**Background**

A laboratory that develops receive coils for knee MRI wants to compare coil positions round the joint. It needs a frame that stands on the patient table and carries two curved coil housings round the knee. The laboratory fits its own coils, leads and preamplifiers.

**Goals**

- The leg, up to 190 mm across, is laid in from above. It rests with up to 100 N.
- Each housing covers at least 80° round the leg and 195 mm along it. Under the leg, no more than 12 mm separates skin and coil space.
- Each housing is set by itself over at least 120°, in steps of 20° or less. It returns to an angle within 0.5°, and needs no more than 15 N per finger.
- A set housing keeps its angle when pushed with 100 N.
- Whatever opens for the leg bears 100 N at its top from someone leaning on it.
- It serves either leg, with the knee held somewhere between 75 and 110 mm from the table's middle.

**Constraints**

- Table: flat, 406 mm wide, edge 31 to 38 mm thick, not to be drilled.
- Room in the bore, ready to scan: 300 mm to either side of the table's middle, 410 mm above the table.
- Mass: 10 kg at most.
- Nothing ferromagnetic; no conducting piece over 40 mm in any direction.
- Leads: three 4 mm coaxial cables per coil, bent to 20 mm radius or more. Preamplifiers need a covered space of 120 x 50 x 16 mm.
- Wiped with alcohol disinfectant. Materials on the skin suit ISO 10993-1.
- About 5 a year, at no more than 9,000 euros each, with at most 500 euros of special tooling.
- The maker is a prototype workshop with printers, lathes, a laser cutter, CNC mills, ovens, a sewing bench and a paint booth. Moulders, casters, laminators and fastener dealers supply it.

---

**Room round the knee**

I start from the leg. The brief asks for 190 mm; I keep 216 mm free, so that a thick thigh or clothing doesn't touch the frame. Two coils that move independently round one axis suggest a circular track at each end of the knee, with the housings between the tracks.

The housings could ride outside the rings, which would leave the inside smooth. But a housing is 28.6 mm thick, and with the ring at 152.4 mm radius and a 21 mm finger grip it would reach 98.4 + 152.4 + 28.6 + 20.9 = 300.3 mm from the table's middle. That is just over the limit, and the ring's own 29 mm would come between skin and coil, where the brief allows 12 mm. So the housings lie within the rings' own thickness, between radii of 123.8 and 152.4 mm.

The leg rests in a thin trough that the housings pass underneath. From skin to coil space there is 1 mm of pad, 2.5 mm of trough, 3.2 mm of air and 3.2 mm of cover, 9.9 mm in all at the lowest point. The trough is hollowed about a centre 9 mm below the ring axis, so its flanks grow to about 7.5 mm and stiffen it.

**Getting the leg in**

One gate over the leg, hinged at one side, needs one pair of hinges. Its far end lies 260 mm from the hinge and must turn more than 80° before a 190 mm leg can come down, with both housings on it. Two pairs of arms need only 30° each and then leave about 235 mm between them. Each pair carries its own housing, and a brace rod makes its front and rear arms swing together.

The leaning load sizes the hinge. The arm's top is 291 mm from the pin, and its heel lands on a stop at least 23 mm from it: 100 x 291 / 23 = 1,270 N, if one arm takes it all. The pin carries up to 1,370 N. Held only in the end plate, it would see 1,370 x 15.9 = 21.8 N·m, or 111 MPa at 12.6 mm diameter, and acetal yields near 65. So I put a second plate on the arm's other side. Carried at both ends, the pin sees 8.8 N·m and 45 MPa. A block between the plates forms the stop. Its four M5 nylon screws alone would share 1,270 N at about 25 MPa on average and up to 40 MPa in the worst placed, which is near their limit, and if they gave way, whoever leans there could fall. So two 8 mm acetal dowels run through the block and both plates, 13.9 and 33.4 mm below the pin, and can carry the load without the screws. They are worst off when the heel bears 30 mm below the pin, with 970 N: the inner plate returns 535 N of that and the end plate 435 N, and at the end plate the lower dowel takes (29,100 - 435 x 13.9) / 19.5 = 1,180 N. That is 24 MPa, and acetal yields in shear near 37.

A squeezed O-ring round each pin keeps the arms where they are left. At the top, a peg enters a chamfered socket and lines up the tracks, and a sprung hook at each end snaps over a round catch.

**Setting a coil and leading its cables**

A friction clamp would give any angle. Against 100 N, at a friction coefficient of 0.2, it needs 500 N of lasting squeeze between plastics that creep, and it doesn't find an old angle again. I use pins in index holes, 24 to a ring and alternately 14° and 16° apart. Pinching two tabs draws both pins 8.9 mm inwards. Springs of 0.47 N/mm hold them home with 4.1 N and reach 8.3 N when pinched.

The pin crosses the cable channel unsupported, so it is 7.5 mm thick there. A push of 100 N on the outer cover, at 152.4 mm radius, is 110 N at the holes. If one pin takes it all, 20.7 mm from the root of that length, the stress is 110 x 20.7 / 41.4 = 55 MPa.

Each track has three steps. A recess 19.05 mm wide guides two of a housing's four studs, a neck of 7.9 mm follows, and behind it lies a channel 14.3 mm square. The three leads share a 10 mm sleeve that can't come out through the neck. With the index holes the steps take 29.1 mm, so the ring is 31.75 mm thick.

The sleeve leaves through a window in the lower rail and loops in a side bay of the base. Drawn to the channel's inner side, at 135.7 mm radius, it feeds 355 mm over 150°. I estimate that the loop stores 358 mm, which is tight. The divider's notch is at the end where the sleeve enters, so the loop never crosses itself. The middle bay is 184 x 57 x 19 mm, and 140 mm of its length lies between the two notches, free for preamplifiers.

**Holding on to the table**

Hooks round both edges fix the clamp frame's place, so the frame can't serve both legs by shifting. The base therefore slides between two rails of a fixed frame. An inclined knob screw in each bracket enters a hole in the rail, 85.7 or 98.4 mm to either side of the middle. It stops sliding and lifting together.

Each hook has a 20 mm spigot that slides in the frame and takes the tilting moment, so its nylon screw only pulls. The jaw closes to 30.5 mm and opens past 38 mm.

**Five a year, without moulds**

A mould for the ring alone would exceed the tooling money, so the frame is cut from stock. PEEK is stronger than acetal, but the price aim rules it out for pieces this large. Nylon is cheap, but can grow by 1% in moist air, and small pieces do so first; on the studs' 18.85 mm heads that is their whole 0.2 mm of play. Acetal it is, for nearly everything.

Rings, plates, bars and blocks are milled, which asks for round inside corners, tracks open at their ends and parallel faces for the vice. Pins, dowels, studs, rods, washers and the peg are turned. The curved covers are polycarbonate sheet, bent hot over two simple forms, one for each radius. The trough is printed in PA12, since its changing wall would waste a large billet. The pad is coated cloth, which lifts off for wiping.

I buy nylon screws, knobs and cable glands, EPDM rings and phosphor bronze springs. Clamp and base are alike when turned half round, which saves set-ups.

Assembly starts with the clamp frame. Each housing is built with its pins and springs inside, then laid in its track before the second arm closes the pair. The base gets its walls, end plates, lower rails and stop blocks. The arm pairs are set against the end plates, and each inner hinge plate comes in along the hinge axis with its pin and O-ring. Once it is screwed to its stop block, the dowels are pressed in from outside. Lid, trough and pad pass in through the ring, and the base is lowered between the rails.

**Check against the brief**

- Leg: met, 216 mm free with the ring shut.
- Leg's weight: to be tested. I estimate 0.8 mm of sag in the trough's middle, but 3.1 mm under 100 N on its very edge, where the housing runs 3.2 mm behind. Creep during a scan can use up the 0.1 mm left, so the edge must be stiffened or given more air behind it.
- Housing: met, 90° by 219 mm. Skin to coil space: met at the leg's lowest line, with 9.9 mm; missed towards the trough's edges, where it reaches about 15 mm. Thinner edges would sag onto the housing, so before release I ask the buyer: is it enough if 12 mm is kept up to 40° to either side of the lowest line?
- Travel: met, 134°, or 150° when the other housing is clear of the top. Both can't be under the leg at once: with one pinned at 157°, the other stays at 53° or higher up. The cable loop is to be tested.
- Steps: met, 16° at most. Return: met, about 0.35 mm of play each way at 137.8 mm radius, or ±0.15°, before hole tolerances.
- Finger force: met for pinching, 8.3 N of spring and about 10 N with friction. Turning the housing against its weight and the sleeve's drag isn't shown, and is to be measured with coil and leads fitted.
- 100 N on a housing: the pins meet it on the cover, at 55 MPa where acetal yields near 65. On the top of a tab it isn't shown, since 63 MPa leaves hardly any margin: the tab must become lower, or the pin's free length shorter. The latches are to be tested: a push on the cover at the very top puts 100 x 254 / 261 = 97 N in a hook, and its 2.8 mm shank tends to straighten. I have to work out first how far it bends, and thicken it if the hook can slip off its catch.
- Leaning: met, with 45 of about 65 MPa in the hinge pin and at most 24 of about 37 MPa of shear in the stop block's dowels.
- Either leg: met at 85.7 and 98.4 mm, and nowhere between.
- Table: met, with 1.5 mm of room at each side.
- Room: met, 272 mm sideways and 370 mm high.
- Mass: estimated at 8.4 kg, to be weighed.
- Magnetism: met. The only metal is four springs, 28 mm long when free; their effect on coil tuning is to be tested.
- Preamplifiers: met, 140 x 57 x 19 mm. Leads: bends of 21 mm or more in the housing's outlet; those in the loop are to be tested.
- Wiping and skin contact: to be tested. Nothing is sealed, so it is wiped and never sprayed.
- Cost: not costed, so neither the 9,000 euros nor the 500 for tooling is shown; both need quotes, the second for the two bending forms. Acetal, bent covers, repeated pieces and the absence of moulds serve it.

Some limits remain. The arms open only with the housings slid up, pinned at 23°, 37° or 53°, and no interlock enforces this. That stays open: one must be added, or the buyer asked whether marks on the ring are enough. With leads fitted, a housing's pins don't go over the top into the other half. The cover screws get no more than 0.2 N·m, to spare the polycarbonate.

design.py (build123d, millimetres) builds the pieces and their assembly, and ends with product, the parts list, where each made piece names the folder of its shop programs. Its other words: bodies: what moves as one, the first standing still; joins: how the copies of a body hold; joints: a tree, each at 0 in the pose drawn; stops: copies that meet at the end of a range; followers: pushed along until they touch; springs: their two ends; order: each copy with the way it comes from, and how far; show: about six seconds of the product at work; stands: false if it is held, hung or bolted down; mounted: what a wall, door or bench holds; limbs: a latch, tab or flap that bends as part of its piece; carries: the load of its use; yearly: how many are made in a year; spec: the ratings, loads, sizes and flows of such a product. Part 1 of 2:

FILE: design.py
"""Knee MRI RF coil enclosure: a table clamp, a sliding base, two hinged arm pairs and two coil holders, all non-magnetic."""
from collections import namedtuple
from math import acos, cos, degrees, radians, sin, sqrt

from build123d import *

IN = 25.4
PLATE, SHEET = 0.375 * IN, 0.125 * IN  # acetal plate, faced to size where it fits, and polycarbonate sheet
PLAY, PRESS = 0.15, 0.08  # between sliding faces; interference of the press fits
CORNER_R, END_CHAMFER = 0.25 * IN, 0.4

Screw = namedtuple("Screw", "d pitch clear head height sink", defaults=[0] * 4)
M5, M8, M10 = Screw(5, 0.8, 5.5, 9.2, 2.5, 10), Screw(8, 1.25, 8.4, 14.5, 4, 17.3), Screw(10, 1.5, 10.5)
M4, M16 = Screw(4, 0.7, 4.5, 7.5, 2.2, 8.4), Screw(16, 1.5)  # for narrow lands; thread of a cable gland
M8_DEEP = M8._replace(sink=19.5)  # sunk well below the face that a lower rail lies on
SHORT, LONG, LONGEST = 16, 20, 25  # screw lengths: each engages two diameters or more
TAPPED, M8_TAPPED = 16, 28  # depth of blind threaded holes
PAN_D, PAN_H = 10, 3  # DIN 85 heads on the bay lid
COAX_D, SLEEVE_D = 4, 10  # the laboratory's three leads to each coil share one stiff sleeve, too wide for the track's neck

# Table clamp, for a patient table 16 in wide with an edge 31 to 38 thick
FRAME_L, FRAME_W, TABLE_W = 18.5 * IN, 15.2 * IN, 16 * IN
RAIL_W, RAIL_H, RAIL_BEVEL, RAIL_END = 1.5 * IN, 1.125 * IN, 0.25 * IN, 1.35 * IN
RAIL_Y, RAIL_SLOPE = (FRAME_W - RAIL_W) / 2, RAIL_H - PLATE
CONNECTOR_LEG, CONNECTOR_BACK = 5.1 * IN, 1.3 * IN
FRAME_SCREW_X = [FRAME_L / 2 - 2.375 * IN, FRAME_L / 2 - 4.125 * IN]
FRAME_SCREW_IN = 2  # off the rail's middle, so that the tips stay under its slope
HOOK_W, HOOK_H, HOOK_BEVEL = (FRAME_L - TABLE_W) / 2, 2 * IN, 0.55 * IN
HOOK_L, TOE_BEVEL, HOOK_R, HOOK_TAPPED = 2.25 * IN, 0.45 * IN, 1, 30
CLAMP_X = (FRAME_L - HOOK_W) / 2
JAW, TABLE_PLAY = 1.2 * IN, 1.5  # opening of a hook that is drawn right up; room to each side of the table
GUIDE_D, GUIDE_H, GUIDE_ROOM = 20, 14, 0.5  # a hook's spigot slides in the connector, so that its screw only pulls
KNOB_D, KNOB_T, KNOB_HUB, CLAMP_SCREW, BASE_SCREW = 1.5 * IN, 0.42 * IN, 8, 30, 15

# Base; heights are measured from the table
SHIFT, AXIS = 3.375 * IN, 7.75 * IN  # ring axis, to the right of the table's middle and above it
BASE_W, BASE_L, WALL_H = 8 * IN, 12 * IN, 1.5 * IN
INSIDE_Y, WALL_X = BASE_L / 2 - PLATE, (BASE_W - PLATE) / 2
WALL_DIP, DIP_FROM, DIP_TO = 0.625 * IN, 3.9 * IN, 2.8 * IN  # lets a hand reach the tabs
BAY_H, BAY_W, BAY_L = 0.75 * IN, BASE_W - 2 * PLATE - 2 * PLAY, 8.7 * IN  # electronics bay
DIVIDER_Y, LEDGE_Y, LEDGE_L, LID_CORNER = (2.25 * IN + PLATE) / 2, 4.15 * IN, 5.25 * IN, 0.875 * IN
NOTCH_W, NOTCH_X = SLEEVE_D + 2, -3 * IN  # at the end where the sleeve enters its side bay, so that it loops without crossing itself
BAR_SCREW_X, LID_SCREW_X = 2 * IN, 1.25 * IN
GLAND_Y, GLAND_Z = -16, 11  # the lead to the scanner leaves the bay clear of the notch, on the side away from the other leg
WALL_SCREW_Y, END_SCREW_X = [k * 2.5 * IN for k in range(-2, 3)], [-2.75 * IN, 0, 2.75 * IN]
BRACKET_L, BRACKET_TOP, BRACKET_NECK, BRACKET_REACH = 4 * IN, 2.45 * IN, 1 * IN, 1.5 * IN
BRACKET_KNEE, BRACKET_SCREW_X, BRACKET_SCREW_Z, KNOB_OUT = 1.47 * IN, 1.25 * IN, 2.15 * IN, 1.34 * IN
BRACKET_UNDER, BRACKET_CREST = RAIL_H + PLAY, (FRAME_W - BASE_L) / 2 - RAIL_SLOPE
LOCATE_X = [SHIFT, 3.875 * IN]  # two settings for each leg; the slide's stop lines up the outer one
LOCATE_D, LOCATE_MOUTH, LOCATE_DEPTH = 8.2, 11, 8  # a base knob is threaded in its bracket, and its tip enters the rail

# Knee support: a stiff trough, thin under the leg and thick in its flanks, and a coated cloth that wipes clean and lifts off
CRADLE_R, PAD_T, TROUGH_A, FOLD_R, FLAP = 4.75 * IN, 1, 65, 3, 7
CRADLE_T, CRADLE_SCREW_A, CRADLE_EDGE = 2.5, 30, 5.7
THIGH_R = 4.25 * IN + 0.25  # trough and rod bosses leave room for a thigh of 8.5 in
TROUGH_R = THIGH_R + PAD_T
DROP = CRADLE_R - CRADLE_T - TROUGH_R  # of the thigh's middle, below the ring axis

# Ring, end plate and hinge; x and y are measured from the ring axis
RING_RO, RING_RI, RING_T, TRACK_R = 6 * IN, 4.85 * IN, 1.25 * IN, 5.425 * IN
RECESS_W, RECESS_H, NECK_W, NECK_H, CHANNEL = 0.75 * IN, 0.25 * IN, 5 / 16 * IN, 0.125 * IN, 0.5625 * IN
TRACK_H = RECESS_H + NECK_H + CHANNEL
INDEX_D, INDEX_H = 6.55, 0.21 * IN  # index holes in the channel's floor
INDEX_A = [a + 30 * k for k in range(12) for a in (7, 23)]  # from the top
ARM_INDEX, LOWER_INDEX = INDEX_A[:8], INDEX_A[8:16]
HINGE_X, HINGE_Y, HINGE_D, LEG_R = 5.125 * IN, -4 * IN, 0.5 * IN, 0.6 * IN
JOINT_X, TIP_R = HINGE_X - LEG_R, 1  # where an arm meets the lower rail, whose sharp tips are rounded off
WINDOW_L, WINDOW_D, WINDOW_H, WINDOW_Y = 90, 40, 0.5 * IN, RING_RO + 6  # the sleeve leaves on a tangent, to its loop in a side bay
OPEN, HEEL_IN, HEEL_R = 30, 8, 4  # open, the flank of the arm's heel stands upright against the standoff
STOP_FROM, STOP_TO = 23, 30  # the standoff's land, below the hinge and in line with its screws
HEAD_D, HEAD_T = 0.75 * IN, 0.15 * IN
O_RING, O_CORD, O_SEAT_D, O_SEAT_H = 12.5, 3.5, 22, 2.5  # friction ring, snug on the hinge pin: the arms stay where they are left
PLATE_TOP, PLATE_KNEE, PLATE_BEVEL, WALL_TOP = -2.25 * IN, -4.25 * IN, 0.25 * IN, PLATE + WALL_H - AXIS
RAIL_SCREWS = [(5 * IN, 15), (5 * IN, 45), (5.85 * IN, 37.5)]  # radius, angle from the bottom
STANDOFF_SCREWS = [(4.05 * IN, -4.95 * IN), (3.9 * IN, -5.55 * IN)]
DOWEL_D, DOWEL_BORE, DOWELS = 8, 8 + 2 * PRESS, [(110.8, -115.5), (109, -135)]  # pressed into the standoff, close in both plates: they take the stop's load
SUPPORT_SCREWS = [(4.5 * IN, -4.95 * IN), (3.6 * IN, -5.25 * IN)]
SUPPORT_R, SUPPORT_CLEAR, SUPPORT_X, FOOT_H, RELIEF_D = 0.75 * IN, IN / 16, 3.25 * IN, 1 * IN, 7
WAIST, CHIN_Y = (4.65 * IN, WALL_TOP + 0.55 * IN), WALL_TOP + 0.28 * IN  # corners of the arm support
WALL_END_SCREW = WALL_TOP - 0.25 * IN
ARM_Y, FORK = INSIDE_Y - PLAY, RING_T + 2 * PLAY
SUPPORT_Y = INSIDE_Y - FORK

# Top of the arms
ROD_X, ROD_Y, ROD_D, ROD_END_D, ROD_END_L, WASHER_T = 0.625 * IN, 4.25 * IN, 0.75 * IN, 0.5 * IN, 1.2 * IN, 0.2 * IN
ROD_L, TENON_D, BOSS_W, BOSS_Y = 2 * (ARM_Y - RING_T), ROD_END_D - 0.08, 1.2 * IN, 3.7 * IN
PEG_Y, PEG_D, PEG_L, SOCKET_MOUTH = 4.7 * IN, 10.9, 0.25 * IN, 16
PEG_SEAT, PEG_TAPPED = 3, 22  # the peg's foot is let into the catch arm
SOCKET_W, SOCKET_L, SOCKET_H = 11, 18.5, 7  # close along the ring axis, and long where the peg swings in on its arc
EAR_X, EAR_R, EAR_GAP, CROWN_Y = 0.65 * IN, 0.25 * IN, 0.5 * IN, 6.25 * IN
EAR_Y = RING_RO + EAR_R + 0.4
GAP_A, LATCH_OPEN = 20, 189.5  # the ring's back runs on between the ears, and the open hook lies on it
LATCH_PIN_D, LATCH_BORE = 8.5, RING_T - HEAD_T - SHEET
BEAD_X, BEAD_R, CATCH_W, CATCH_ROOT = 0.7 * IN, 0.17 * IN, 0.75 * IN, 0.16 * IN
LATCH_L, LATCH_W, LATCH_RISE, LATCH_T, LATCH_HEEL = 2.23 * IN, 1 * IN, 0.35 * IN, 0.11 * IN, 0.3 * IN
LATCH_HUB, LIP_L, LIP_T = EAR_GAP - 2 * PLAY, 0.32 * IN, 1.6
TOOTH_X, TOOTH_T, TOOTH_L = EAR_X + BEAD_X + BEAD_R + PLAY, 0.09 * IN, 0.28 * IN
BARB, BARB_Y = 1, -0.12 * IN  # a ramp of 14 degrees leads it over the catch's bead

# Coil holder; angles are measured from its middle, away from the lock
HOLDER_L, HOLDER_A, FRAME_RI, FRAME_RO = 8.625 * IN, 90, 5 * IN, 5.875 * IN
FRAME_T, EDGE = 0.5 * IN, 0.3 * IN  # the frame is thick enough to keep the covers' screws (0.2 Nm) so far from their edges
BAR_L, BAR_A, BAR_SCREW_R = HOLDER_L - 2 * FRAME_T, 42, [FRAME_RI + 6, FRAME_RO - 6]
BAR_TOP = sqrt(FRAME_RO**2 - (FRAME_T / 2) ** 2)
OUTER_A, MIDDLE_A, OUTER_Z = 39, 5, [-1.75 * IN, 1.75 * IN]  # cover screws
INNER_A, INNER_Z = [-28.5, 0, 28.5], [-3 * IN, 0, 3 * IN]
STUD_A, STUD_D, STUD_NECK, STUD_GAP, END_PLAY = 33.5, 9.5, 0.5 * IN, 0.05 * IN, 0.4
LOCK_A, STROKE, PIN_D, PIN_BORE, COLLAR_D, COLLAR_T = -23, 0.35 * IN, 6.35, 6.6, 0.5 * IN, 0.125 * IN
PIN_OUT, TIP_L, NOSE_D = 1.2 * IN, 0.25 * IN, 7.5  # stouter where it spans the channel
JOURNAL_BORE, JOURNAL_OUT, TAPER_L = 10, 6, 1.2  # and stouter again through the side plate and the stud recess
SPIGOT_D = 6  # the pin's knurled end, pressed flush into the tab's stem
PIN_CHAMFER = 0.6  # leads the pin into an index hole
BLOCK_Z, BLOCK_L, BLOCK_W, BLOCK_H = 1.43 * IN, 1.5 * IN, 1 * IN, 0.71 * IN
BLOCK_SCREWS = [(3.2, 0.25 * IN), (-3.2, 0.75 * IN), (3.2, 1.25 * IN)]  # angle and distance along the block
TAB_Z, TAB_L, TAB_W, TAB_H, TAB_BASE, TAB_FIN = 0.36 * IN, 1 * IN, 1 * IN, 0.8 * IN, 0.22 * IN, 0.25 * IN
SCOOP_FOOT, SCOOP_TOP = (0.37 * IN, TAB_BASE), (TAB_FIN, 0.6 * IN)
TAB_Y = FRAME_RO + SHEET + 0.6 - TRACK_R
STEM_Z, STEM_L, STEM_W, STEM_DROP = 0.8 * IN, 0.5 * IN, 0.4 * IN, 0.22 * IN
SPRING_D, SPRING_WIRE, SPRING_FREE = 11, 0.9, 28  # keeps a lock pin home
SPRING_L = BAR_L / 2 - COLLAR_T - BLOCK_Z - BLOCK_L
ELBOW_A, ELBOW_R, ELBOW_L, ELBOW_W = -8, TRACK_R - 0.3, 22, 0.25 * IN
BLADE_L, BLADE_W, BLADE_H, WAY_H = 24, 6.6, 24.5, COAX_D + 0.3
BEND_R, BEND_X, BEND_Z, WAY_W = 19, -24, -7.5, 3 * COAX_D + 0.6  # the leads turn into the channel at five diameters or more

SWING, PINNED = [20, 0], [53, 37]


def polar(r, angle):
    return Vector(r * cos(radians(angle)), r * sin(radians(angle)))


def around(angle, r, z=0):
    """A place on a circle, angle from +Y, with its z along the ring axis."""
    return Rot(0, 0, angle) * Pos(0, r, z)


def facing(point, way):
    return Location(Plane(point, z_dir=way))


def both(points):
    return [(side * x, y) for side in (-1, 1) for x, y in points]


OUT, INWARD, FLIP, HALF_TURN = Rot(-90, 0, 0), Rot(90, 0, 0), Rot(0, 180, 0), Rot(0, 0, 180)
DOWN = (0, 0, -1)

# Holes, each at its mouth with z pointing out of the piece
frame_holes = [facing((x, y, 0), DOWN) for x in FRAME_SCREW_X for y in (FRAME_SCREW_IN - RAIL_Y, RAIL_Y - FRAME_SCREW_IN)]
frame_taps = both([(x, FRAME_SCREW_IN) for x in FRAME_SCREW_X])
knob_seat = facing((0, -KNOB_OUT, BRACKET_KNEE + BRACKET_NECK - KNOB_OUT), (0, -1, 1))
knob_to_rail = (BRACKET_KNEE + BRACKET_NECK - PLATE - (FRAME_W - BASE_L) / 2) / sqrt(2)
locating_holes = [Pos(x, RAIL_Y - BASE_L / 2) * knob_seat * Pos(0, 0, -knob_to_rail) for x in LOCATE_X + [-x for x in LOCATE_X]]
hook_hole = facing((0, GUIDE_H, 0), (0, 1, 0))
floor_points = both([(WALL_X, y) for y in WALL_SCREW_Y] + [(BAR_SCREW_X, s * y) for y in (DIVIDER_Y, LEDGE_Y) for s in (-1, 1)])
floor_points += [(x, s * (INSIDE_Y + PLATE / 2)) for x in END_SCREW_X for s in (-1, 1)]
floor_holes = [facing((x, y, 0), DOWN) for x, y in floor_points]
lid_holes = [Pos(x, y, SHEET) for x, y in both([(LID_SCREW_X, -DIVIDER_Y), (LID_SCREW_X, DIVIDER_Y)])]
rail_points = both([tuple(polar(r, a - 90))[:2] for r, a in RAIL_SCREWS])
plate_holes = [Pos(x, y, PLATE) for x, y in rail_points + both(STANDOFF_SCREWS + [(WALL_X, WALL_END_SCREW)])]
bracket_holes = [facing((x, y, 0), DOWN) for x, y in both([(BRACKET_SCREW_X, BRACKET_SCREW_Z - AXIS)])]
bracket_taps = [facing((x, 0, z), (0, 1, 0)) for x, z in both([(BRACKET_SCREW_X, BRACKET_SCREW_Z)])]
plate_taps = [Pos(x, PLATE - AXIS, PLATE / 2) * INWARD for x in END_SCREW_X]
thigh, aslant = Pos(0, -DROP), polar(DROP, CRADLE_SCREW_A)  # the cradle's screws stand square to its trough, and a little aslant in the end plate
seat_taps = [thigh * around(180 + a, sqrt(CRADLE_R**2 - aslant.Y**2) - aslant.X, PLATE - CRADLE_EDGE) * INWARD for a in (-CRADLE_SCREW_A, CRADLE_SCREW_A)]
cradle_holes = [thigh * around(180 + a, TROUGH_R, z) * INWARD for a, z in both([(CRADLE_SCREW_A, s * (BASE_L / 2 - CRADLE_EDGE)) for s in (-1, 1)])]
foot_holes = [Pos(x, y, PLATE) for x, y in both([(SUPPORT_Y - PLATE / 2, WALL_H - FOOT_H / 2)])]
wall_taps = [Pos(x, 0, PLATE / 2) * INWARD for x in WALL_SCREW_Y]
wall_taps += [facing((s * INSIDE_Y, WALL_END_SCREW + AXIS - PLATE, PLATE / 2), (s, 0, 0)) for s in (-1, 1)]
gland_hole = facing((GLAND_Y, GLAND_Z, 0), DOWN)
ledge_taps = [Pos(x, 0, PLATE / 2) * INWARD for x in (-BAR_SCREW_X, BAR_SCREW_X)]
divider_taps = ledge_taps + [Pos(x, BAY_H, PLATE / 2) * OUT for x in (-LID_SCREW_X, LID_SCREW_X)]
window = Pos(0, -WINDOW_Y, RING_T - TRACK_H + CHANNEL / 2)
socket_hole, peg_tap = (facing((0, PEG_Y, RING_T / 2), (s, 0, 0)) for s in (1, -1))
latch_screw_hole = facing((-EAR_X, EAR_Y, 0), DOWN)
bar_taps = [Pos(0, BAR_TOP, z) * OUT for z in OUTER_Z] + [Pos(EDGE - FRAME_T / 2, FRAME_RI, z) * INWARD for z in INNER_Z]
bar_end_taps = [facing((0, r, s * BAR_L / 2), (0, 0, s)) for r in BAR_SCREW_R for s in (-1, 1)]
side_holes = [around(a, r, FRAME_T) for a in (-BAR_A, BAR_A) for r in BAR_SCREW_R]
side_taps = [around(a, FRAME_RO, FRAME_T - EDGE) * OUT for a in (-OUTER_A, MIDDLE_A, OUTER_A)]
side_taps += [around(a, FRAME_RI, FRAME_T - EDGE) * INWARD for a in INNER_A]
block_taps = [Pos(0, -TRACK_R) * around(a, FRAME_RO, z) * OUT for a, z in BLOCK_SCREWS]
stem_hole = Pos(0, 0, STEM_Z + STEM_L)

# Places within a holder
ends, lock = [Location(), FLIP], around(LOCK_A, TRACK_R)
sides = [end * Pos(0, 0, BAR_L / 2) for end in ends]
bars = [end * Rot(0, 0, BAR_A) for end in ends]
blocks = [lock * Pos(0, 0, z) for z in (BLOCK_Z, -BLOCK_Z - BLOCK_L)]
over = Pos(0, 0, SHEET)
outer_holes = [p * tap * over for p in sides for tap in side_taps[:3]] + [around(a, FRAME_RO + SHEET, z) * OUT for a in (-BAR_A, BAR_A) for z in OUTER_Z]
inner_holes = [p * tap * over for p in sides for tap in side_taps[3:]] + [p * tap * over for p in bars for tap in bar_taps[2:]]
block_holes = [p * tap * over for p in blocks for tap in block_taps]


def countersink(places, screw, depth=PLATE):
    with Locations(*places), Locations((0, 0, 0.3)):
        CounterSinkHole(screw.clear / 2, screw.sink / 2 + 0.3, depth + 1, 90)


def holes(places, d, depth=None):
    """Holes that go depth into the piece, or through it."""
    with Locations(*places):
        if depth:
            with Locations((0, 0, 1)):
                Cylinder(d / 2, depth + 1, align=(Align.CENTER, Align.CENTER, Align.MAX), mode=Mode.SUBTRACT)
        else:
            Hole(d / 2)


def round_corners(sketch, points, radius):
    fillet([sketch.vertices().sort_by_distance(p)[0] for p in points], radius)


def chamfer_ends(part, size=END_CHAMFER):
    rims = part.edges().filter_by(GeomType.CIRCLE).sort_by(Axis.Z)
    chamfer([rims[0], rims[-1]], size)


def sector(inner, outer, angle, middle=90):
    with BuildSketch() as s:
        with BuildLine():
            arcs = [CenterArc((0, 0), r, middle - angle / 2, angle) for r in (inner, outer)]
            for t in (0, 1):
                Line(arcs[0] @ t, arcs[1] @ t)
        make_face()
    return s.sketch


ON_Z = (Align.CENTER, Align.CENTER, Align.MIN)
ON_Y = (Align.CENTER, Align.MIN)


# ---- Table clamp
def make_table_rail():
    w, x = RAIL_W / 2, FRAME_L / 2
    with BuildPart() as p:
        with BuildSketch(Plane.YZ):
            Polygon((-w, 0), (w, 0), (w, RAIL_H - RAIL_BEVEL), (w - RAIL_BEVEL, RAIL_H), (RAIL_SLOPE - w, RAIL_H), (-w, PLATE), align=None)
        extrude(amount=x, both=True)
        with BuildSketch(Plane.XZ):  # rebates for the connectors, seats for the knobs
            Polygon((x - CONNECTOR_LEG, 0), (x, 0), (x, PLATE), (x - CONNECTOR_LEG, PLATE), align=None)
            Polygon((x - RAIL_END, 2 * PLATE), (x, 2 * PLATE), (x, RAIL_H), (x - RAIL_END - PLATE, RAIL_H), align=None)
            mirror(about=Plane.YZ)
        extrude(amount=w, both=True, mode=Mode.SUBTRACT)
        holes(frame_taps, M8.d)
        holes(both([(CLAMP_X, 0)]), M10.clear)
        holes([facing((x, 0, 0), DOWN) for x in (-CLAMP_X, CLAMP_X)], GUIDE_D + GUIDE_ROOM, GUIDE_H + GUIDE_ROOM)
        with Locations(*locating_holes):
            CounterSinkHole(LOCATE_D / 2, LOCATE_MOUTH / 2, LOCATE_DEPTH, 90)
    return p.part


def make_connector():
    with BuildPart() as p:
        with BuildSketch() as s:
            with Locations((FRAME_L / 2, 0)):
                Rectangle(CONNECTOR_LEG, FRAME_W, align=(Align.MAX, Align.CENTER))
            with Locations((FRAME_L / 2 - CONNECTOR_BACK, 0)):
                RectangleRounded(FRAME_L, FRAME_W - 2 * RAIL_W, CORNER_R, align=(Align.MAX, Align.CENTER), mode=Mode.SUBTRACT)
        extrude(amount=PLATE)
        countersink(frame_holes, M8)
        holes([(CLAMP_X, y) for y in (-RAIL_Y, RAIL_Y)], GUIDE_D)
    return p.part


BACK_X, JAW_X, TOE_X = HOOK_W / 2, TABLE_PLAY - HOOK_W / 2, HOOK_W / 2 - HOOK_L
HOOK_OUTLINE = [(BACK_X, 0), (JAW_X, 0), (JAW_X, -JAW), (TOE_X, -JAW), (TOE_X, TOE_BEVEL - HOOK_H), (TOE_X + TOE_BEVEL, -HOOK_H),
                (BACK_X - HOOK_BEVEL, -HOOK_H), (BACK_X, HOOK_BEVEL - HOOK_H)]

def make_table_hook():
    with BuildPart() as p:
        with BuildSketch() as s:
            Polygon(*HOOK_OUTLINE, align=None)
            round_corners(s, [(JAW_X, -JAW)], HOOK_R)
        extrude(amount=RAIL_W / 2, both=True)
        with Locations(OUT):
            Cylinder((GUIDE_D - PLAY) / 2, GUIDE_H, align=ON_Z)
        holes([hook_hole], M10.d, HOOK_TAPPED)
    return p.part


# ---- Base
def make_base_plate():
    with BuildPart() as p:
        Box(BASE_W, BASE_L, PLATE, align=ON_Z)
        countersink(floor_holes, M5)
    return p.part

def make_end_plate():
    x, foot = RING_RO, BASE_W / 2
    with BuildPart() as p:
        with BuildSketch() as s:
            Polygon((0, PLATE - AXIS), (foot, PLATE - AXIS), (foot, WALL_TOP), (x, PLATE_KNEE), (x, PLATE_TOP - PLATE_BEVEL),
                    (x - PLATE_BEVEL, PLATE_TOP), (0, PLATE_TOP), align=None)
            round_corners(s, [(x, PLATE_KNEE)], 2 * CORNER_R)
            round_corners(s, [(foot, WALL_TOP)], CORNER_R)  # the cutter's radius
            mirror(about=Plane.YZ)
            Circle(CRADLE_R, mode=Mode.SUBTRACT)
        extrude(amount=PLATE)
        countersink(plate_holes, M5)
        countersink(bracket_holes, M8_DEEP)
        holes(both([(HINGE_X, HINGE_Y)]), HINGE_D)
        holes(both(DOWELS), DOWEL_BORE)
        holes(plate_taps, M5.d, TAPPED)
        holes(seat_taps, M4.d, TAPPED)
    return p.part


def make_side_wall():
    low = WALL_H - WALL_DIP
    with BuildPart() as p:
        with BuildSketch() as s:
            Polygon((0, 0), (INSIDE_Y, 0), (INSIDE_Y, WALL_H), (DIP_FROM, WALL_H), (DIP_TO, low), (0, low), align=None)
            round_corners(s, [(DIP_TO, low)], 2 * CORNER_R)
            mirror(about=Plane.YZ)
        extrude(amount=PLATE)
        countersink(foot_holes, M5)
        holes(wall_taps, M5.d, TAPPED)
        holes([gland_hole], M16.d)
    return p.part


def make_divider():
    with BuildPart() as p:
        with BuildSketch():
            Rectangle(BAY_W, BAY_H, align=ON_Y)
            with Locations((NOTCH_X, BAY_H)):  # cable notch
                SlotOverall(2 * NOTCH_W, NOTCH_W, rotation=90, mode=Mode.SUBTRACT)
        extrude(amount=PLATE)
        holes(divider_taps, M5.d, BAY_H)
    return p.part


def make_ledge():
    with BuildPart() as p:
        with BuildSketch():
            Rectangle(LEDGE_L, BAY_H, align=ON_Y)
        extrude(amount=PLATE)
        holes(ledge_taps, M5.d, BAY_H)
    return p.part


def make_bay_lid():
    with BuildPart() as p:
        with BuildSketch() as s:
            Rectangle(BAY_W, BAY_L)
            chamfer(s.vertices(), LID_CORNER)  # passes the arm supports
        extrude(amount=SHEET)
        holes(lid_holes, M5.clear)
    return p.part


def make_bracket():
    neck, reach, under, crest, bevel = BRACKET_NECK, BRACKET_REACH, BRACKET_UNDER, BRACKET_CREST, RAIL_BEVEL
    with BuildPart() as p:
        with BuildSketch(Plane.YZ):
            Polygon((0, BRACKET_TOP), (bevel - neck, BRACKET_TOP), (-neck, BRACKET_TOP - bevel), (-neck, BRACKET_KNEE),
                    (-reach, BRACKET_KNEE + neck - reach), (-reach, under + crest - reach), (-crest, under), (-bevel, under),
                    (0, under + bevel), align=None)
        extrude(amount=BRACKET_L / 2, both=True)
        holes(bracket_taps, M8.d, neck + 1)
        holes([knob_seat], M8.d, knob_to_rail + 1)
    return p.part


def make_standoff():
    land, floor = HINGE_X - HEEL_IN, WALL_TOP + PLAY
    with BuildPart() as p:
        with BuildSketch():
            Polygon((land, HINGE_Y - STOP_TO), (land, HINGE_Y - STOP_FROM), (land - STOP_FROM / 2, HINGE_Y), (SUPPORT_X, HINGE_Y),
                    (SUPPORT_X, floor), (BASE_W / 2, floor), align=None)
            Circle(RING_RO + PLAY, mode=Mode.SUBTRACT)  # overloaded, it wedges between lower rail and wall, and spares its screws
        extrude(amount=FORK / 2, both=True)
        holes(STANDOFF_SCREWS + SUPPORT_SCREWS, M5.d)
        holes(DOWELS, DOWEL_D)
    return p.part


def make_dowel():
    with BuildPart() as p:
        Cylinder((DOWEL_D + PRESS) / 2, FORK + 2 * PLATE)
        chamfer_ends(p)
    return p.part


def foot_tap(side):
    return facing((side * BASE_W / 2, WALL_TOP - FOOT_H / 2, PLATE / 2), (-side, 0, 0))


def support(side):
    wall, hinge = BASE_W / 2, Vector(HINGE_X, HINGE_Y)
    with BuildPart() as p:
        with BuildSketch() as s:
            Polygon((wall, WALL_TOP - FOOT_H), (wall + PLATE, WALL_TOP - FOOT_H), WAIST, hinge + polar(SUPPORT_R, -50),
                    hinge + polar(SUPPORT_R, 90), (SUPPORT_X, HINGE_Y), (SUPPORT_X, CHIN_Y), (wall - PLATE, WALL_TOP),
                    (wall, WALL_TOP), align=None)
            round_corners(s, [WAIST], CORNER_R)
            with Locations(hinge):
                Circle(SUPPORT_R)
            Circle(RING_RO + SUPPORT_CLEAR, mode=Mode.SUBTRACT)
            with Locations((wall - 2, WALL_TOP - 2)):  # corner relief
                Circle(RELIEF_D / 2, mode=Mode.SUBTRACT)
            if side < 0:
                mirror(about=Plane.YZ, mode=Mode.REPLACE)
        extrude(amount=PLATE)
        holes([(side * HINGE_X, HINGE_Y)], HINGE_D)
        holes([(side * x, y) for x, y in DOWELS], DOWEL_BORE)
        countersink([Pos(side * x, y, PLATE) for x, y in SUPPORT_SCREWS], M5)
        holes([foot_tap(side)], M5.d, TAPPED)
    return p.part


def make_left_support():
    return support(-1)


def make_right_support():
    return support(1)


def trough():
    """What lies behind the cradle's hollow face, about the thigh's middle."""
    with BuildSketch() as s:
        add(sector(TROUGH_R, RING_RO, 2 * TROUGH_A, -90))
        round_corners(s, [polar(TROUGH_R, side * TROUGH_A - 90) for side in (-1, 1)], FOLD_R)
    return s.sketch


def make_cradle():
    with BuildPart() as p:
        Cylinder(CRADLE_R, BASE_L)
        with Locations(*[end * Pos(0, 0, INSIDE_Y - RING_T / 2) for end in ends]):  # saddles on the lower rails
            Cylinder(RING_RI, RING_T - 1)
        extrude(thigh * trough(), BASE_L, both=True, mode=Mode.INTERSECT)
        countersink(cradle_holes, M4, 2 * CRADLE_T)
    return p.part


def make_pad():
    with BuildPart() as p:
        with BuildSketch():
            add(trough())
            offset(amount=PAD_T)
            add(trough(), mode=Mode.SUBTRACT)
            Circle(TROUGH_R + FLAP, mode=Mode.INTERSECT)  # its flanks fold over the cradle's edges
        extrude(amount=BASE_L / 2, both=True)
    return p.part


# ---- Ring
def track(angles):
    """What is cut from a ring segment: stud recess, neck, cable channel and index holes."""
    steps = [(RECESS_W, RECESS_H, 0), (NECK_W, NECK_H, RECESS_H), (CHANNEL, CHANNEL, RECESS_H + NECK_H)]
    with BuildPart() as p:
        with BuildSketch(Plane.XZ):
            for width, depth, start in steps:
                with Locations((TRACK_R, RING_T - start)):
                    Rectangle(width, depth, align=(Align.CENTER, Align.MAX))
        revolve(axis=Axis.Z)
        with Locations(*[around(a, TRACK_R, RING_T - TRACK_H - INDEX_H) for a in angles]):
            Cylinder(INDEX_D / 2, INDEX_H, align=ON_Z)
    return p.part


def make_lower_rail():
    with BuildPart() as p:
        with BuildSketch() as s:
            add(sector(RING_RI, RING_RO, 180, -90))
            Rectangle(2 * JOINT_X, 3 * RING_RO, mode=Mode.INTERSECT)
            round_corners(s, both([(JOINT_X, 0)]), TIP_R)
        extrude(amount=RING_T)
        add(track(LOWER_INDEX), mode=Mode.SUBTRACT)
        holes([facing((x, y, 0), DOWN) for x, y in rail_points], M5.d, TAPPED)
        with BuildSketch(window):
            SlotOverall(WINDOW_L, WINDOW_D)
        extrude(amount=WINDOW_H / 2, both=True, mode=Mode.SUBTRACT)
    return p.part


def arm_outline():
    """A right-hand arm without its crown: ring segment, hinge leg with its heel, and rod boss."""
    hinge, outside = Vector(HINGE_X, HINGE_Y), HINGE_X + LEG_R
    knee = -sqrt(RING_RO**2 - outside**2)
    instep = hinge + polar(HEEL_IN, 180 + OPEN) + polar(sqrt(LEG_R**2 - HEEL_IN**2), OPEN - 90)
    heel = instep + polar((outside - instep.X) / sin(radians(OPEN)), OPEN - 90)
    with BuildSketch() as s:
        add(sector(RING_RI, RING_RO, 180, 0))
        with Locations((JOINT_X, 0)):
            Rectangle(JOINT_X, RING_RO, align=Align.MAX, mode=Mode.SUBTRACT)
        Polygon((JOINT_X, HINGE_Y), instep, heel, (outside, knee), (JOINT_X, knee), align=None)
        with Locations(hinge):
            Circle(LEG_R)
        round_corners(s, [heel], HEEL_R)
        Polygon((0, BOSS_Y), (BOSS_W, BOSS_Y), (BOSS_W, TRACK_R), (0, TRACK_R), align=None)
        with Locations(thigh):
            Circle(THIGH_R, mode=Mode.SUBTRACT)
        round_corners(s, [instep, (0, BOSS_Y), (BOSS_W, BOSS_Y), (BOSS_W, sqrt(RING_RI**2 - BOSS_W**2))], CORNER_R)
        round_corners(s, [(outside, knee)], 2 * CORNER_R)
    return s.sketch


def make_latch_arm():
    with BuildPart() as p:
        with BuildSketch() as s:
            add(arm_outline())
            Polygon((0, TRACK_R), (EAR_X + EAR_R, TRACK_R), (EAR_X + EAR_R, EAR_Y), (EAR_X, EAR_Y), (EAR_X, CROWN_Y), (0, CROWN_Y), align=None)
            with Locations((EAR_X, EAR_Y)):
                Circle(EAR_R)
            round_corners(s, [(EAR_X - EAR_R, CROWN_Y), (EAR_X + EAR_R, RING_RO - 2)], CORNER_R)
            mirror(about=Plane.YZ, mode=Mode.REPLACE)
        extrude(amount=RING_T)
        add(track(ARM_INDEX), mode=Mode.SUBTRACT)
        with BuildSketch(Plane.XY.offset(RING_T / 2)):  # gap between the ears
            add(sector(RING_RO, RING_RO + IN, 2 * GAP_A))
        extrude(amount=EAR_GAP / 2, both=True, mode=Mode.SUBTRACT)
        with Locations((0, RING_RO, RING_T - HEAD_T)):  # seat of the pin's head
            Box(4 * IN, IN, HEAD_T, align=(Align.CENTER, Align.MIN, Align.MIN), mode=Mode.SUBTRACT)
        holes([(-HINGE_X, HINGE_Y)], HINGE_D)
        holes([(-HINGE_X, HINGE_Y, RING_T)], O_SEAT_D, O_SEAT_H)
        holes([(-ROD_X, ROD_Y)], ROD_END_D)
        holes([(-EAR_X, EAR_Y, RING_T - HEAD_T)], LATCH_PIN_D, LATCH_BORE)
        countersink([latch_screw_hole], M5, SHEET)
        with BuildSketch(Plane.YZ), Locations((PEG_Y, RING_T / 2)):
            SlotOverall(SOCKET_L, SOCKET_W)
        extrude(amount=-SOCKET_H, mode=Mode.SUBTRACT)
        with Locations(socket_hole):
            Cone(SOCKET_MOUTH / 4, SOCKET_MOUTH / 2, SOCKET_MOUTH / 4, align=(Align.CENTER, Align.CENTER, Align.MAX), mode=Mode.SUBTRACT)
    return p.part


def make_catch_arm():
    with BuildPart() as p:
        with BuildSketch() as s:
            add(sector(RING_RI, RING_RO, 90, 45))
            Polygon((0, TRACK_R), (BEAD_X, TRACK_R), (BEAD_X, CROWN_Y), (0, CROWN_Y), align=None)
            with Locations((BEAD_X, EAR_Y)):
                Circle(BEAD_R)
            offset(amount=CATCH_ROOT)  # out and back rounds the roots of the catch
            offset(amount=-CATCH_ROOT)
            add(arm_outline())
        extrude(amount=RING_T)
        add(track([-a for a in ARM_INDEX]), mode=Mode.SUBTRACT)
        with Locations((0, RING_RO, 0), (0, RING_RO, RING_T)):
            Box(4 * IN, IN, RING_T - CATCH_W, align=(Align.CENTER, Align.MIN, Align.CENTER), mode=Mode.SUBTRACT)
        holes([(HINGE_X, HINGE_Y)], HINGE_D)
        holes([(HINGE_X, HINGE_Y, RING_T)], O_SEAT_D, O_SEAT_H)
        holes([(ROD_X, ROD_Y)], ROD_END_D)
        holes([peg_tap], SOCKET_W, PEG_SEAT)
        holes([peg_tap], M4.d, PEG_TAPPED)
    return p.part


def make_latch_hook():
    seat, hub = EAR_Y - RING_RO, LATCH_HUB / 2
    under, back = LATCH_RISE - LATCH_T, TOOTH_X + TOOTH_T
    heel = sqrt(RING_RO**2 - (EAR_X - LATCH_HEEL) ** 2) - EAR_Y
    with BuildPart() as p:
        with BuildSketch() as s:
            with BuildLine():
                shank = Polyline((0, seat), (LATCH_HEEL, seat), (TOOTH_X, LATCH_RISE))
                TangentArc(shank @ 1, (LATCH_L, 1), tangent=shank % 1)
                Polyline((LATCH_L, 1), (LATCH_L - LIP_T, 1 - LIP_T), (LATCH_L - LIP_L, under - LIP_T), (back, under), (back, -TOOTH_L),
                         (TOOTH_X, -TOOTH_L), (TOOTH_X - BARB, BARB_Y), (TOOTH_X, BARB_Y / 4), (TOOTH_X, under),
                         (LATCH_HEEL, seat - LATCH_T), (LATCH_HEEL, heel), (0, PLAY - seat))
                ThreePointArc((0, PLAY - seat), (PLAY - seat, 0), (0, seat))
            make_face()
            round_corners(s, [(back, under), (TOOTH_X, under), (LATCH_HEEL, seat - LATCH_T)], SHEET)
        extrude(amount=LATCH_W / 2, both=True)
        with BuildSketch(Plane.XZ):  # narrow between the ears, wide at the lip
            Polygon((-IN, -hub), (EAR_GAP, -hub), (LATCH_L, -LATCH_W / 2), (LATCH_L, LATCH_W / 2), (EAR_GAP, hub), (-IN, hub), align=None)
        extrude(amount=IN, both=True, mode=Mode.INTERSECT)
        holes([(0, 0)], LATCH_PIN_D)
    return p.part


def headed_pin(d, length, head_d):
    with BuildPart() as p:
        Cylinder(head_d / 2, HEAD_T, align=ON_Z)
        Cylinder(d / 2, length, rotation=(180, 0, 0), align=ON_Z)
        chamfer_ends(p)
        holes([facing((0, 0, -length), DOWN)], M5.d, TAPPED)
    return p.part


HINGE_PIN = (HINGE_D - 0.1, FORK + 2 * PLATE, HEAD_D)
LATCH_PIN = (LATCH_PIN_D - 0.1, LATCH_BORE, 2 * EAR_R)


def make_hinge_pin():
    return headed_pin(*HINGE_PIN)


def make_latch_pin():
    with BuildPart() as p:
        add(headed_pin(*LATCH_PIN))
        Hole((M5.d - M5.pitch) / 2)  # the tap drill runs on through the head
    return p.part


def sunk_washer(d, thickness, screw):
    with BuildPart() as p:
        Cylinder(d / 2, thickness, align=ON_Z)
        countersink([(0, 0, thickness)], screw, thickness)
    return p.part


def make_hinge_cap():
    return sunk_washer(HEAD_D, HEAD_T, M5)


def make_rod_washer():
    return sunk_washer(ROD_D, WASHER_T, M8)


def make_peg():
    with BuildPart() as p:
        add(sunk_washer(PEG_D, PEG_SEAT + PEG_L, M4))
        chamfer(p.faces().sort_by(Axis.Z)[-1].outer_wire().edges(), END_CHAMFER)
    return p.part


def make_brace_rod():
    with BuildPart() as p:
        Cylinder(ROD_D / 2, ROD_L)
        Cylinder(TENON_D / 2, ROD_L + 2 * ROD_END_L)
        chamfer_ends(p)
        holes([end * Pos(0, 0, ROD_L / 2 + ROD_END_L) for end in ends], M8.d, M8_TAPPED)
    return p.part


# ---- Coil holder
def side_plate(lock_angle, elbow):
    with BuildPart() as p:
        extrude(sector(FRAME_RI, FRAME_RO, HOLDER_A), FRAME_T)
        countersink(side_holes, M4, FRAME_T)
        holes([around(a, TRACK_R) for a in (-STUD_A, STUD_A)], STUD_D)
        holes([around(lock_angle, TRACK_R)], JOURNAL_BORE)
        holes(side_taps, M5.d, TAPPED)
        if elbow:
            with BuildSketch(around(ELBOW_A, ELBOW_R)):
                SlotOverall(ELBOW_L, ELBOW_W)
            extrude(amount=FRAME_T, mode=Mode.SUBTRACT)
    return p.part

def make_cable_side():
    return side_plate(LOCK_A, True)


def make_plain_side():
    return side_plate(-LOCK_A, False)


def make_end_bar():
    with BuildPart() as p:
        with BuildSketch():
            with Locations((0, FRAME_RI)):
                Rectangle(FRAME_T, BAR_TOP - FRAME_RI, align=ON_Y)
        extrude(amount=BAR_L / 2, both=True)
        holes(bar_taps, M5.d, TAPPED)
        holes(bar_end_taps, M4.d, TAPPED)
    return p.part


def make_inner_cover():
    with BuildPart() as p:
        extrude(sector(FRAME_RI - SHEET, FRAME_RI, HOLDER_A), HOLDER_L / 2, both=True)
        countersink(inner_holes, M5, SHEET)
    return p.part


SLOT_W, SLOT_FROM, SLOT_TO = STEM_W + 0.8, STEM_Z - STROKE, STEM_Z + STEM_L + 0.5

def make_outer_cover():
    with BuildPart() as p:
        extrude(sector(FRAME_RO, FRAME_RO + SHEET, HOLDER_A), HOLDER_L / 2, both=True)
        countersink(outer_holes + block_holes, M5, SHEET)
        with Locations(*[lock * end * Pos(0, 0, SLOT_FROM) for end in ends]):
            Box(SLOT_W, 2 * IN, SLOT_TO - SLOT_FROM, align=ON_Z, mode=Mode.SUBTRACT)
    return p.part


STUD_HEAD, STUD_H = RECESS_W - 0.2, ROD_L / 2 + RECESS_H - END_PLAY - HOLDER_L / 2


def make_stud():
    with BuildPart() as p:
        with Locations((0, 0, STUD_GAP)):
            Cylinder(STUD_HEAD / 2, STUD_H - STUD_GAP, align=ON_Z)
        Cylinder(STUD_NECK / 2, STUD_GAP, align=ON_Z)
        Cylinder((STUD_D + PRESS) / 2, FRAME_T, rotation=(180, 0, 0), align=ON_Z)  # knurled
        chamfer_ends(p)
    return p.part


def make_guide_block():
    with BuildPart() as p:
        with BuildSketch():
            with Locations((0, FRAME_RO - BLOCK_H - TRACK_R)):
                Rectangle(BLOCK_W, IN, align=ON_Y)
            with Locations((0, -TRACK_R)):
                Circle(FRAME_RO, mode=Mode.INTERSECT)
        extrude(amount=BLOCK_L)
        holes([(0, 0)], PIN_BORE)
        holes(block_taps, M5.d, BLOCK_H + 1)
    return p.part


PIN_SHOULDER, PIN_TIP = STEM_Z + STEM_L, HOLDER_L / 2 + PIN_OUT
JOURNAL_D, JOURNAL_END = JOURNAL_BORE - PLAY, HOLDER_L / 2 + JOURNAL_OUT


def make_lock_pin():
    with BuildPart() as p:
        for d, start, end in ((SPIGOT_D + PRESS, STEM_Z, PIN_SHOULDER), (PIN_D, PIN_SHOULDER, PIN_TIP),
                              (COLLAR_D, BAR_L / 2 - COLLAR_T, BAR_L / 2), (JOURNAL_D, BAR_L / 2, JOURNAL_END), (NOSE_D, JOURNAL_END, PIN_TIP - TIP_L)):
            with Locations((0, 0, start)):
                Cylinder(d / 2, end - start, align=ON_Z)
        with Locations((0, 0, JOURNAL_END)):
            Cone(JOURNAL_D / 2, NOSE_D / 2, TAPER_L, align=ON_Z)
        chamfer_ends(p, PIN_CHAMFER)
    return p.part


def make_release_tab():
    with BuildPart() as p:
        with BuildSketch(Plane((0, TAB_Y, TAB_Z), x_dir=(0, 0, 1), z_dir=(-1, 0, 0))) as s:
            with BuildLine():
                Polyline(SCOOP_TOP, (TAB_FIN, TAB_H), (0, TAB_H), (0, 0), (TAB_L, 0), (TAB_L, TAB_BASE), SCOOP_FOOT)
                TangentArc(SCOOP_FOOT, SCOOP_TOP, tangent=(-1, 0))  # finger scoop
            make_face()
            round_corners(s, [(TAB_FIN, TAB_H)], SHEET)
        extrude(amount=TAB_W / 2, both=True)
        with Locations((0, -STEM_DROP, STEM_Z)):
            Box(STEM_W, STEM_DROP + TAB_Y, STEM_L, align=(Align.CENTER, Align.MIN, Align.MIN))
        holes([stem_hole], SPIGOT_D, STEM_L)
    return p.part


def cable_way():
    """The elbow's groove, in which three leads lie side by side."""
    with BuildSketch() as s:
        with Locations((BEND_X, BEND_Z)):
            add(sector(BEND_R, BEND_R + WAY_W, 90, 45))
        with Locations((BEND_X + BEND_R, BEND_Z)):
            Rectangle(WAY_W, FRAME_T, align=(Align.MIN, Align.MAX))
    return s.sketch


def make_wire_elbow():
    with BuildPart() as p:
        with BuildSketch():
            SlotOverall(ELBOW_L + PRESS, ELBOW_W + PRESS)
        extrude(amount=-FRAME_T)
        Box(BLADE_L, BLADE_W, BLADE_H, align=ON_Z)
        extrude(Plane.XZ.offset(BLADE_W / 2) * cable_way(), WAY_H, dir=(0, 1, 0), mode=Mode.SUBTRACT)
    return p.part


# ---- Bought
def seated(size):
    """Heights of a countersunk head's top and neck, from the face that it is sunk in."""
    neck = (size.d - size.sink) / 2
    return neck + size.height, neck


def make_screw(size, length):
    (top, neck), r, head = seated(size), size.d / 2, size.head / 2
    with BuildPart() as p:
        with BuildSketch(Plane.XZ):
            Polygon((0, top), (0, top - length), (r, top - length), (r, neck), (head, neck + head - r), (head, top), align=None)
        revolve(axis=Axis.Z)
        with Locations((0, 0, top)):
            Box(size.head + 1, size.d / 4, size.d / 2.3, mode=Mode.SUBTRACT)
    return p.part


def make_pan_screw(size, length):
    with BuildPart() as p:
        Cylinder(PAN_D / 2, PAN_H, align=ON_Z)
        fillet(p.faces().sort_by(Axis.Z)[-1].edges(), PAN_H / 2)
        Cylinder(size.d / 2, length, rotation=(180, 0, 0), align=ON_Z)
        with Locations((0, 0, PAN_H)):
            Box(PAN_D, size.d / 4, size.d / 2, mode=Mode.SUBTRACT)
    return p.part


def make_knob_screw(size, length):
    with BuildPart() as p:
        with BuildSketch(Plane.XY.offset(KNOB_HUB)) as s:
            Circle(KNOB_D / 2)
            with PolarLocations(0.66 * KNOB_D, 6):
                Circle(0.225 * KNOB_D, mode=Mode.SUBTRACT)
            fillet(s.vertices(), 2.5)
        extrude(amount=KNOB_T)
        chamfer(p.faces().sort_by(Axis.Z)[-1].edges(), 1)
        Cylinder(0.8 * size.d, KNOB_HUB, align=ON_Z)
        Cylinder(size.d / 2, length, rotation=(180, 0, 0), align=ON_Z)
    return p.part


def make_gland():
    """Nylon cable gland M16 x 1.5, for a lead of 5 to 10; the spare one keeps its blanking pin."""
    thread_l, flats, nut_h, neck_d, cap_z, cap_d, cap_h, dome_r, bore = 8, 19, 3.5, 15.2, 5.5, 21.3, 19.5, 3, 10
    with BuildPart() as p:
        with BuildSketch():
            RegularPolygon(flats / 2, 6, major_radius=False)
        extrude(amount=nut_h)
        Cylinder(M16.d / 2, thread_l, rotation=(180, 0, 0), align=ON_Z)
        Cylinder(neck_d / 2, cap_z, align=ON_Z)
        with Locations((0, 0, cap_z)):
            Cylinder(cap_d / 2, cap_h, align=ON_Z)
        fillet(p.faces().sort_by(Axis.Z)[-1].edges(), dome_r)
        Hole(bore / 2)
    return p.part


def make_spring():
    with BuildPart() as p:
        Cylinder(SPRING_D / 2, SPRING_L, align=ON_Z)
        Hole(SPRING_D / 2 - SPRING_WIRE)
    return p.part


# ---- Places; clamp, base and ring are each the same when turned half round
def upright(y):
    return Pos(0, y, AXIS) * Rot(90, 0, 0)


table = Pos(0, 0, HOOK_H)
base = table * Pos(SHIFT, 0, 0)
frames, bases = [table, table * HALF_TURN], [base, base * HALF_TURN]
corners = [table * Pos(x, y) * Rot(0, 0, 90 - 90 * x / CLAMP_X) for x, y in both([(CLAMP_X, -RAIL_Y), (CLAMP_X, RAIL_Y)])]
plates = [b * upright(-INSIDE_Y) for b in bases]
walls = [b * Pos(-BASE_W / 2, 0, PLATE) * Rot(0, 90, 0) * Rot(0, 0, 90) for b in bases]
brackets = [b * Pos(0, -BASE_L / 2, 0) for b in bases]
supports = [b * upright(SUPPORT_Y) for b in bases]
pins = [p * Pos(x, y, PLATE) for p in supports for x, y in both([(HINGE_X, HINGE_Y)])]
lid = base * Pos(0, 0, PLATE + BAY_H)
pivots = [b * upright(0) * Pos(-HINGE_X, HINGE_Y) for b in bases]
pairs = [pivot * Rot(0, 0, a) * Pos(HINGE_X, -HINGE_Y) for pivot, a in zip(pivots, SWING)]
latch_arms = [p * Pos(0, 0, -ARM_Y) for p in pairs]
catch_arms = [p * FLIP * Pos(0, 0, -ARM_Y) for p in pairs]
latches = [p * Pos(-EAR_X, EAR_Y, RING_T / 2) for p in latch_arms]
rods = [p * Pos(-ROD_X, ROD_Y) for p in pairs]
holders = [p * Rot(0, 0, a - LOCK_A) for p, a in zip(pairs, PINNED)]
locks = [h * lock * end for h in holders for end in ends]
caps = [p * Pos(x, y, PLATE) for p in plates for x, y in both([(HINGE_X, HINGE_Y)])]
washers = [r * end * Pos(0, 0, ARM_Y) for r in rods for end in ends]

at = {
    "Table rail": [f * Pos(0, -RAIL_Y) for f in frames],
    "Connector": frames,
    "Frame screw": [f * h for f in frames for h in frame_holes],
    "Table hook": [c * Rot(90, 0, 0) for c in corners],
    "Clamp knob": [c * Pos(0, 0, 2 * PLATE) for c in corners],
    "Base plate": [base],
    "Side wall": walls,
    "Cable gland": [w * gland_hole for w in walls],
    "Divider": [b * Pos(0, DIVIDER_Y + PLATE / 2, PLATE) * Rot(90, 0, 0) for b in bases],
    "Ledge": [b * Pos(0, LEDGE_Y + PLATE / 2, PLATE) * Rot(90, 0, 0) for b in bases],
    "End plate": plates,
    "Floor screw": [base * h for h in floor_holes],
    "Bracket": brackets,
    "Bracket screw": [p * h for p in plates for h in bracket_holes],
    "Base knob": [b * knob_seat for b in brackets],
    "Lower rail": [b * upright(INSIDE_Y) for b in bases],
    "Standoff": [b * upright(INSIDE_Y - FORK / 2) * end for b in bases for end in ends],
    "Dowel": [p * Pos(x, y, -FORK / 2) for p in plates for x, y in both(DOWELS)],
    "Plate screw": [p * h for p in plates for h in plate_holes],
    "Left support": supports,
    "Right support": supports,
    "Support screw": [p * Pos(x, y, PLATE) for p in supports for x, y in both(SUPPORT_SCREWS)] + [w * h for w in walls for h in foot_holes],
    "Bay lid": [lid],
    "Lid screw": [lid * h for h in lid_holes],
    "Cradle": [base * upright(0)],
    "Cradle screw": [base * upright(0) * h for h in cradle_holes],
    "Pad": [base * upright(0) * thigh],
    "Hinge pin": pins,
    "Hinge cap": caps,
    "Cap screw": [c * Pos(0, 0, HEAD_T) for c in caps],
    "Latch arm": latch_arms,
    "Catch arm": catch_arms,
    "Friction ring": [p * Pos(0, 0, -PLATE - (PLAY + O_SEAT_H) / 2) for p in pins],
    "Brace rod": rods,
    "Rod washer": washers,
    "Rod screw": [w * Pos(0, 0, WASHER_T) for w in washers],
    "Peg": [a * peg_tap * Pos(0, 0, -PEG_SEAT) for a in catch_arms],
    "Peg screw": [a * peg_tap * Pos(0, 0, PEG_L) for a in catch_arms],
    "Latch hook": latches,
    "Latch pin": [a * Pos(-EAR_X, EAR_Y, RING_T - HEAD_T) for a in latch_arms],
    "Latch screw": [a * latch_screw_hole for a in latch_arms],
    "Cable side": [h * sides[0] for h in holders],
    "Plain side": [h * sides[1] for h in holders],
    "End bar": [h * b for h in holders for b in bars],
    "Bar screw": [h * s * p for h in holders for s in sides for p in side_holes],
    "Stud": [h * s * around(a, TRACK_R, FRAME_T) for h in holders for s in sides for a in (-STUD_A, STUD_A)],
    "Wire elbow": [h * around(ELBOW_A, ELBOW_R, HOLDER_L / 2) for h in holders],
    "Outer cover": holders,
    "Inner cover": holders,
    "Cover screw": [h * p for h in holders for p in outer_holes + inner_holes],
    "Guide block": [h * b for h in holders for b in blocks],
    "Block screw": [h * p for h in holders for p in block_holes],
    "Lock pin": locks,
    "Release tab": locks,
    "Spring": [p * Pos(0, 0, BLOCK_Z + BLOCK_L) for p in locks],
}


def placed(name, piece):
    return [place * piece for place in at[name]]


if __name__ == "__main__":
    short_screw, long_screw, m8_screw = make_screw(M5, SHORT), make_screw(M5, LONG), make_screw(M8, LONGEST)
    m4_screw = make_screw(M4, LONGEST)
    assembly = Compound(children=[
        *placed("Table rail", make_table_rail()),  # Table rail
        *placed("Connector", make_connector()),  # Connector
        *placed("Frame screw", m8_screw),  # Frame screw
        *placed("Table hook", make_table_hook()),  # Table hook
        *placed("Clamp knob", make_knob_screw(M10, CLAMP_SCREW)),  # Clamp knob
        *placed("Base plate", make_base_plate()),  # Base plate
        *placed("Side wall", make_side_wall()),  # Side wall
        *placed("Cable gland", make_gland()),  # Cable gland
        *placed("Divider", make_divider()),  # Divider
        *placed("Ledge", make_ledge()),  # Ledge
        *placed("End plate", make_end_plate()),  # End plate
        *placed("Floor screw", long_screw),  # Floor screw
        *placed("Bracket", make_bracket()),  # Bracket
        *placed("Bracket screw", m8_screw),  # Bracket screw
        *placed("Base knob", make_knob_screw(M8, BASE_SCREW)),  # Base knob
        *placed("Lower rail", make_lower_rail()),  # Lower rail
        *placed("Standoff", make_standoff()),  # Standoff
        *placed("Dowel", make_dowel()),  # Dowel
        *placed("Plate screw", long_screw),  # Plate screw
        *placed("Left support", make_left_support()),  # Left support
        *placed("Right support", make_right_support()),  # Right support
        *placed("Support screw", long_screw),  # Support screw
        *placed("Bay lid", make_bay_lid()),  # Bay lid
        *placed("Lid screw", make_pan_screw(M5, SHORT)),  # Lid screw
        *placed("Cradle", make_cradle()),  # Cradle
        *placed("Cradle screw", make_screw(M4, SHORT)),  # Cradle screw
        *placed("Pad", make_pad()),  # Pad
        *placed("Hinge pin", make_hinge_pin()),  # Hinge pin
        *placed("Hinge cap", make_hinge_cap()),  # Hinge cap
        *placed("Cap screw", short_screw),  # Cap screw
        *placed("Latch arm", make_latch_arm()),  # Latch arm
        *placed("Catch arm", make_catch_arm()),  # Catch arm
        *placed("Friction ring", Torus((O_RING + O_CORD) / 2, O_CORD / 2)),  # Friction ring
        *placed("Brace rod", make_brace_rod()),  # Brace rod
        *placed("Rod washer", make_rod_washer()),  # Rod washer
        *placed("Rod screw", m8_screw),  # Rod screw
        *placed("Peg", make_peg()),  # Peg
        *placed("Peg screw", m4_screw),  # Peg screw
        *placed("Latch hook", make_latch_hook()),  # Latch hook
        *placed("Latch pin", make_latch_pin()),  # Latch pin
        *placed("Latch screw", short_screw),  # Latch screw
        *placed("Cable side", make_cable_side()),  # Cable side
        *placed("Plain side", make_plain_side()),  # Plain side
        *placed("End bar", make_end_bar()),  # End bar
        *placed("Bar screw", m4_screw),  # Bar screw
        *placed("Stud", make_stud()),  # Stud
        *placed("Wire elbow", make_wire_elbow()),  # Wire elbow
        *placed("Outer cover", make_outer_cover()),  # Outer cover
        *placed("Inner cover", make_inner_cover()),  # Inner cover
        *placed("Cover screw", short_screw),  # Cover screw
        *placed("Guide block", make_guide_block()),  # Guide block
        *placed("Block screw", short_screw),  # Block screw
        *placed("Lock pin", make_lock_pin()),  # Lock pin
        *placed("Release tab", make_release_tab()),  # Release tab
        *placed("Spring", make_spring()),  # Spring
    ])
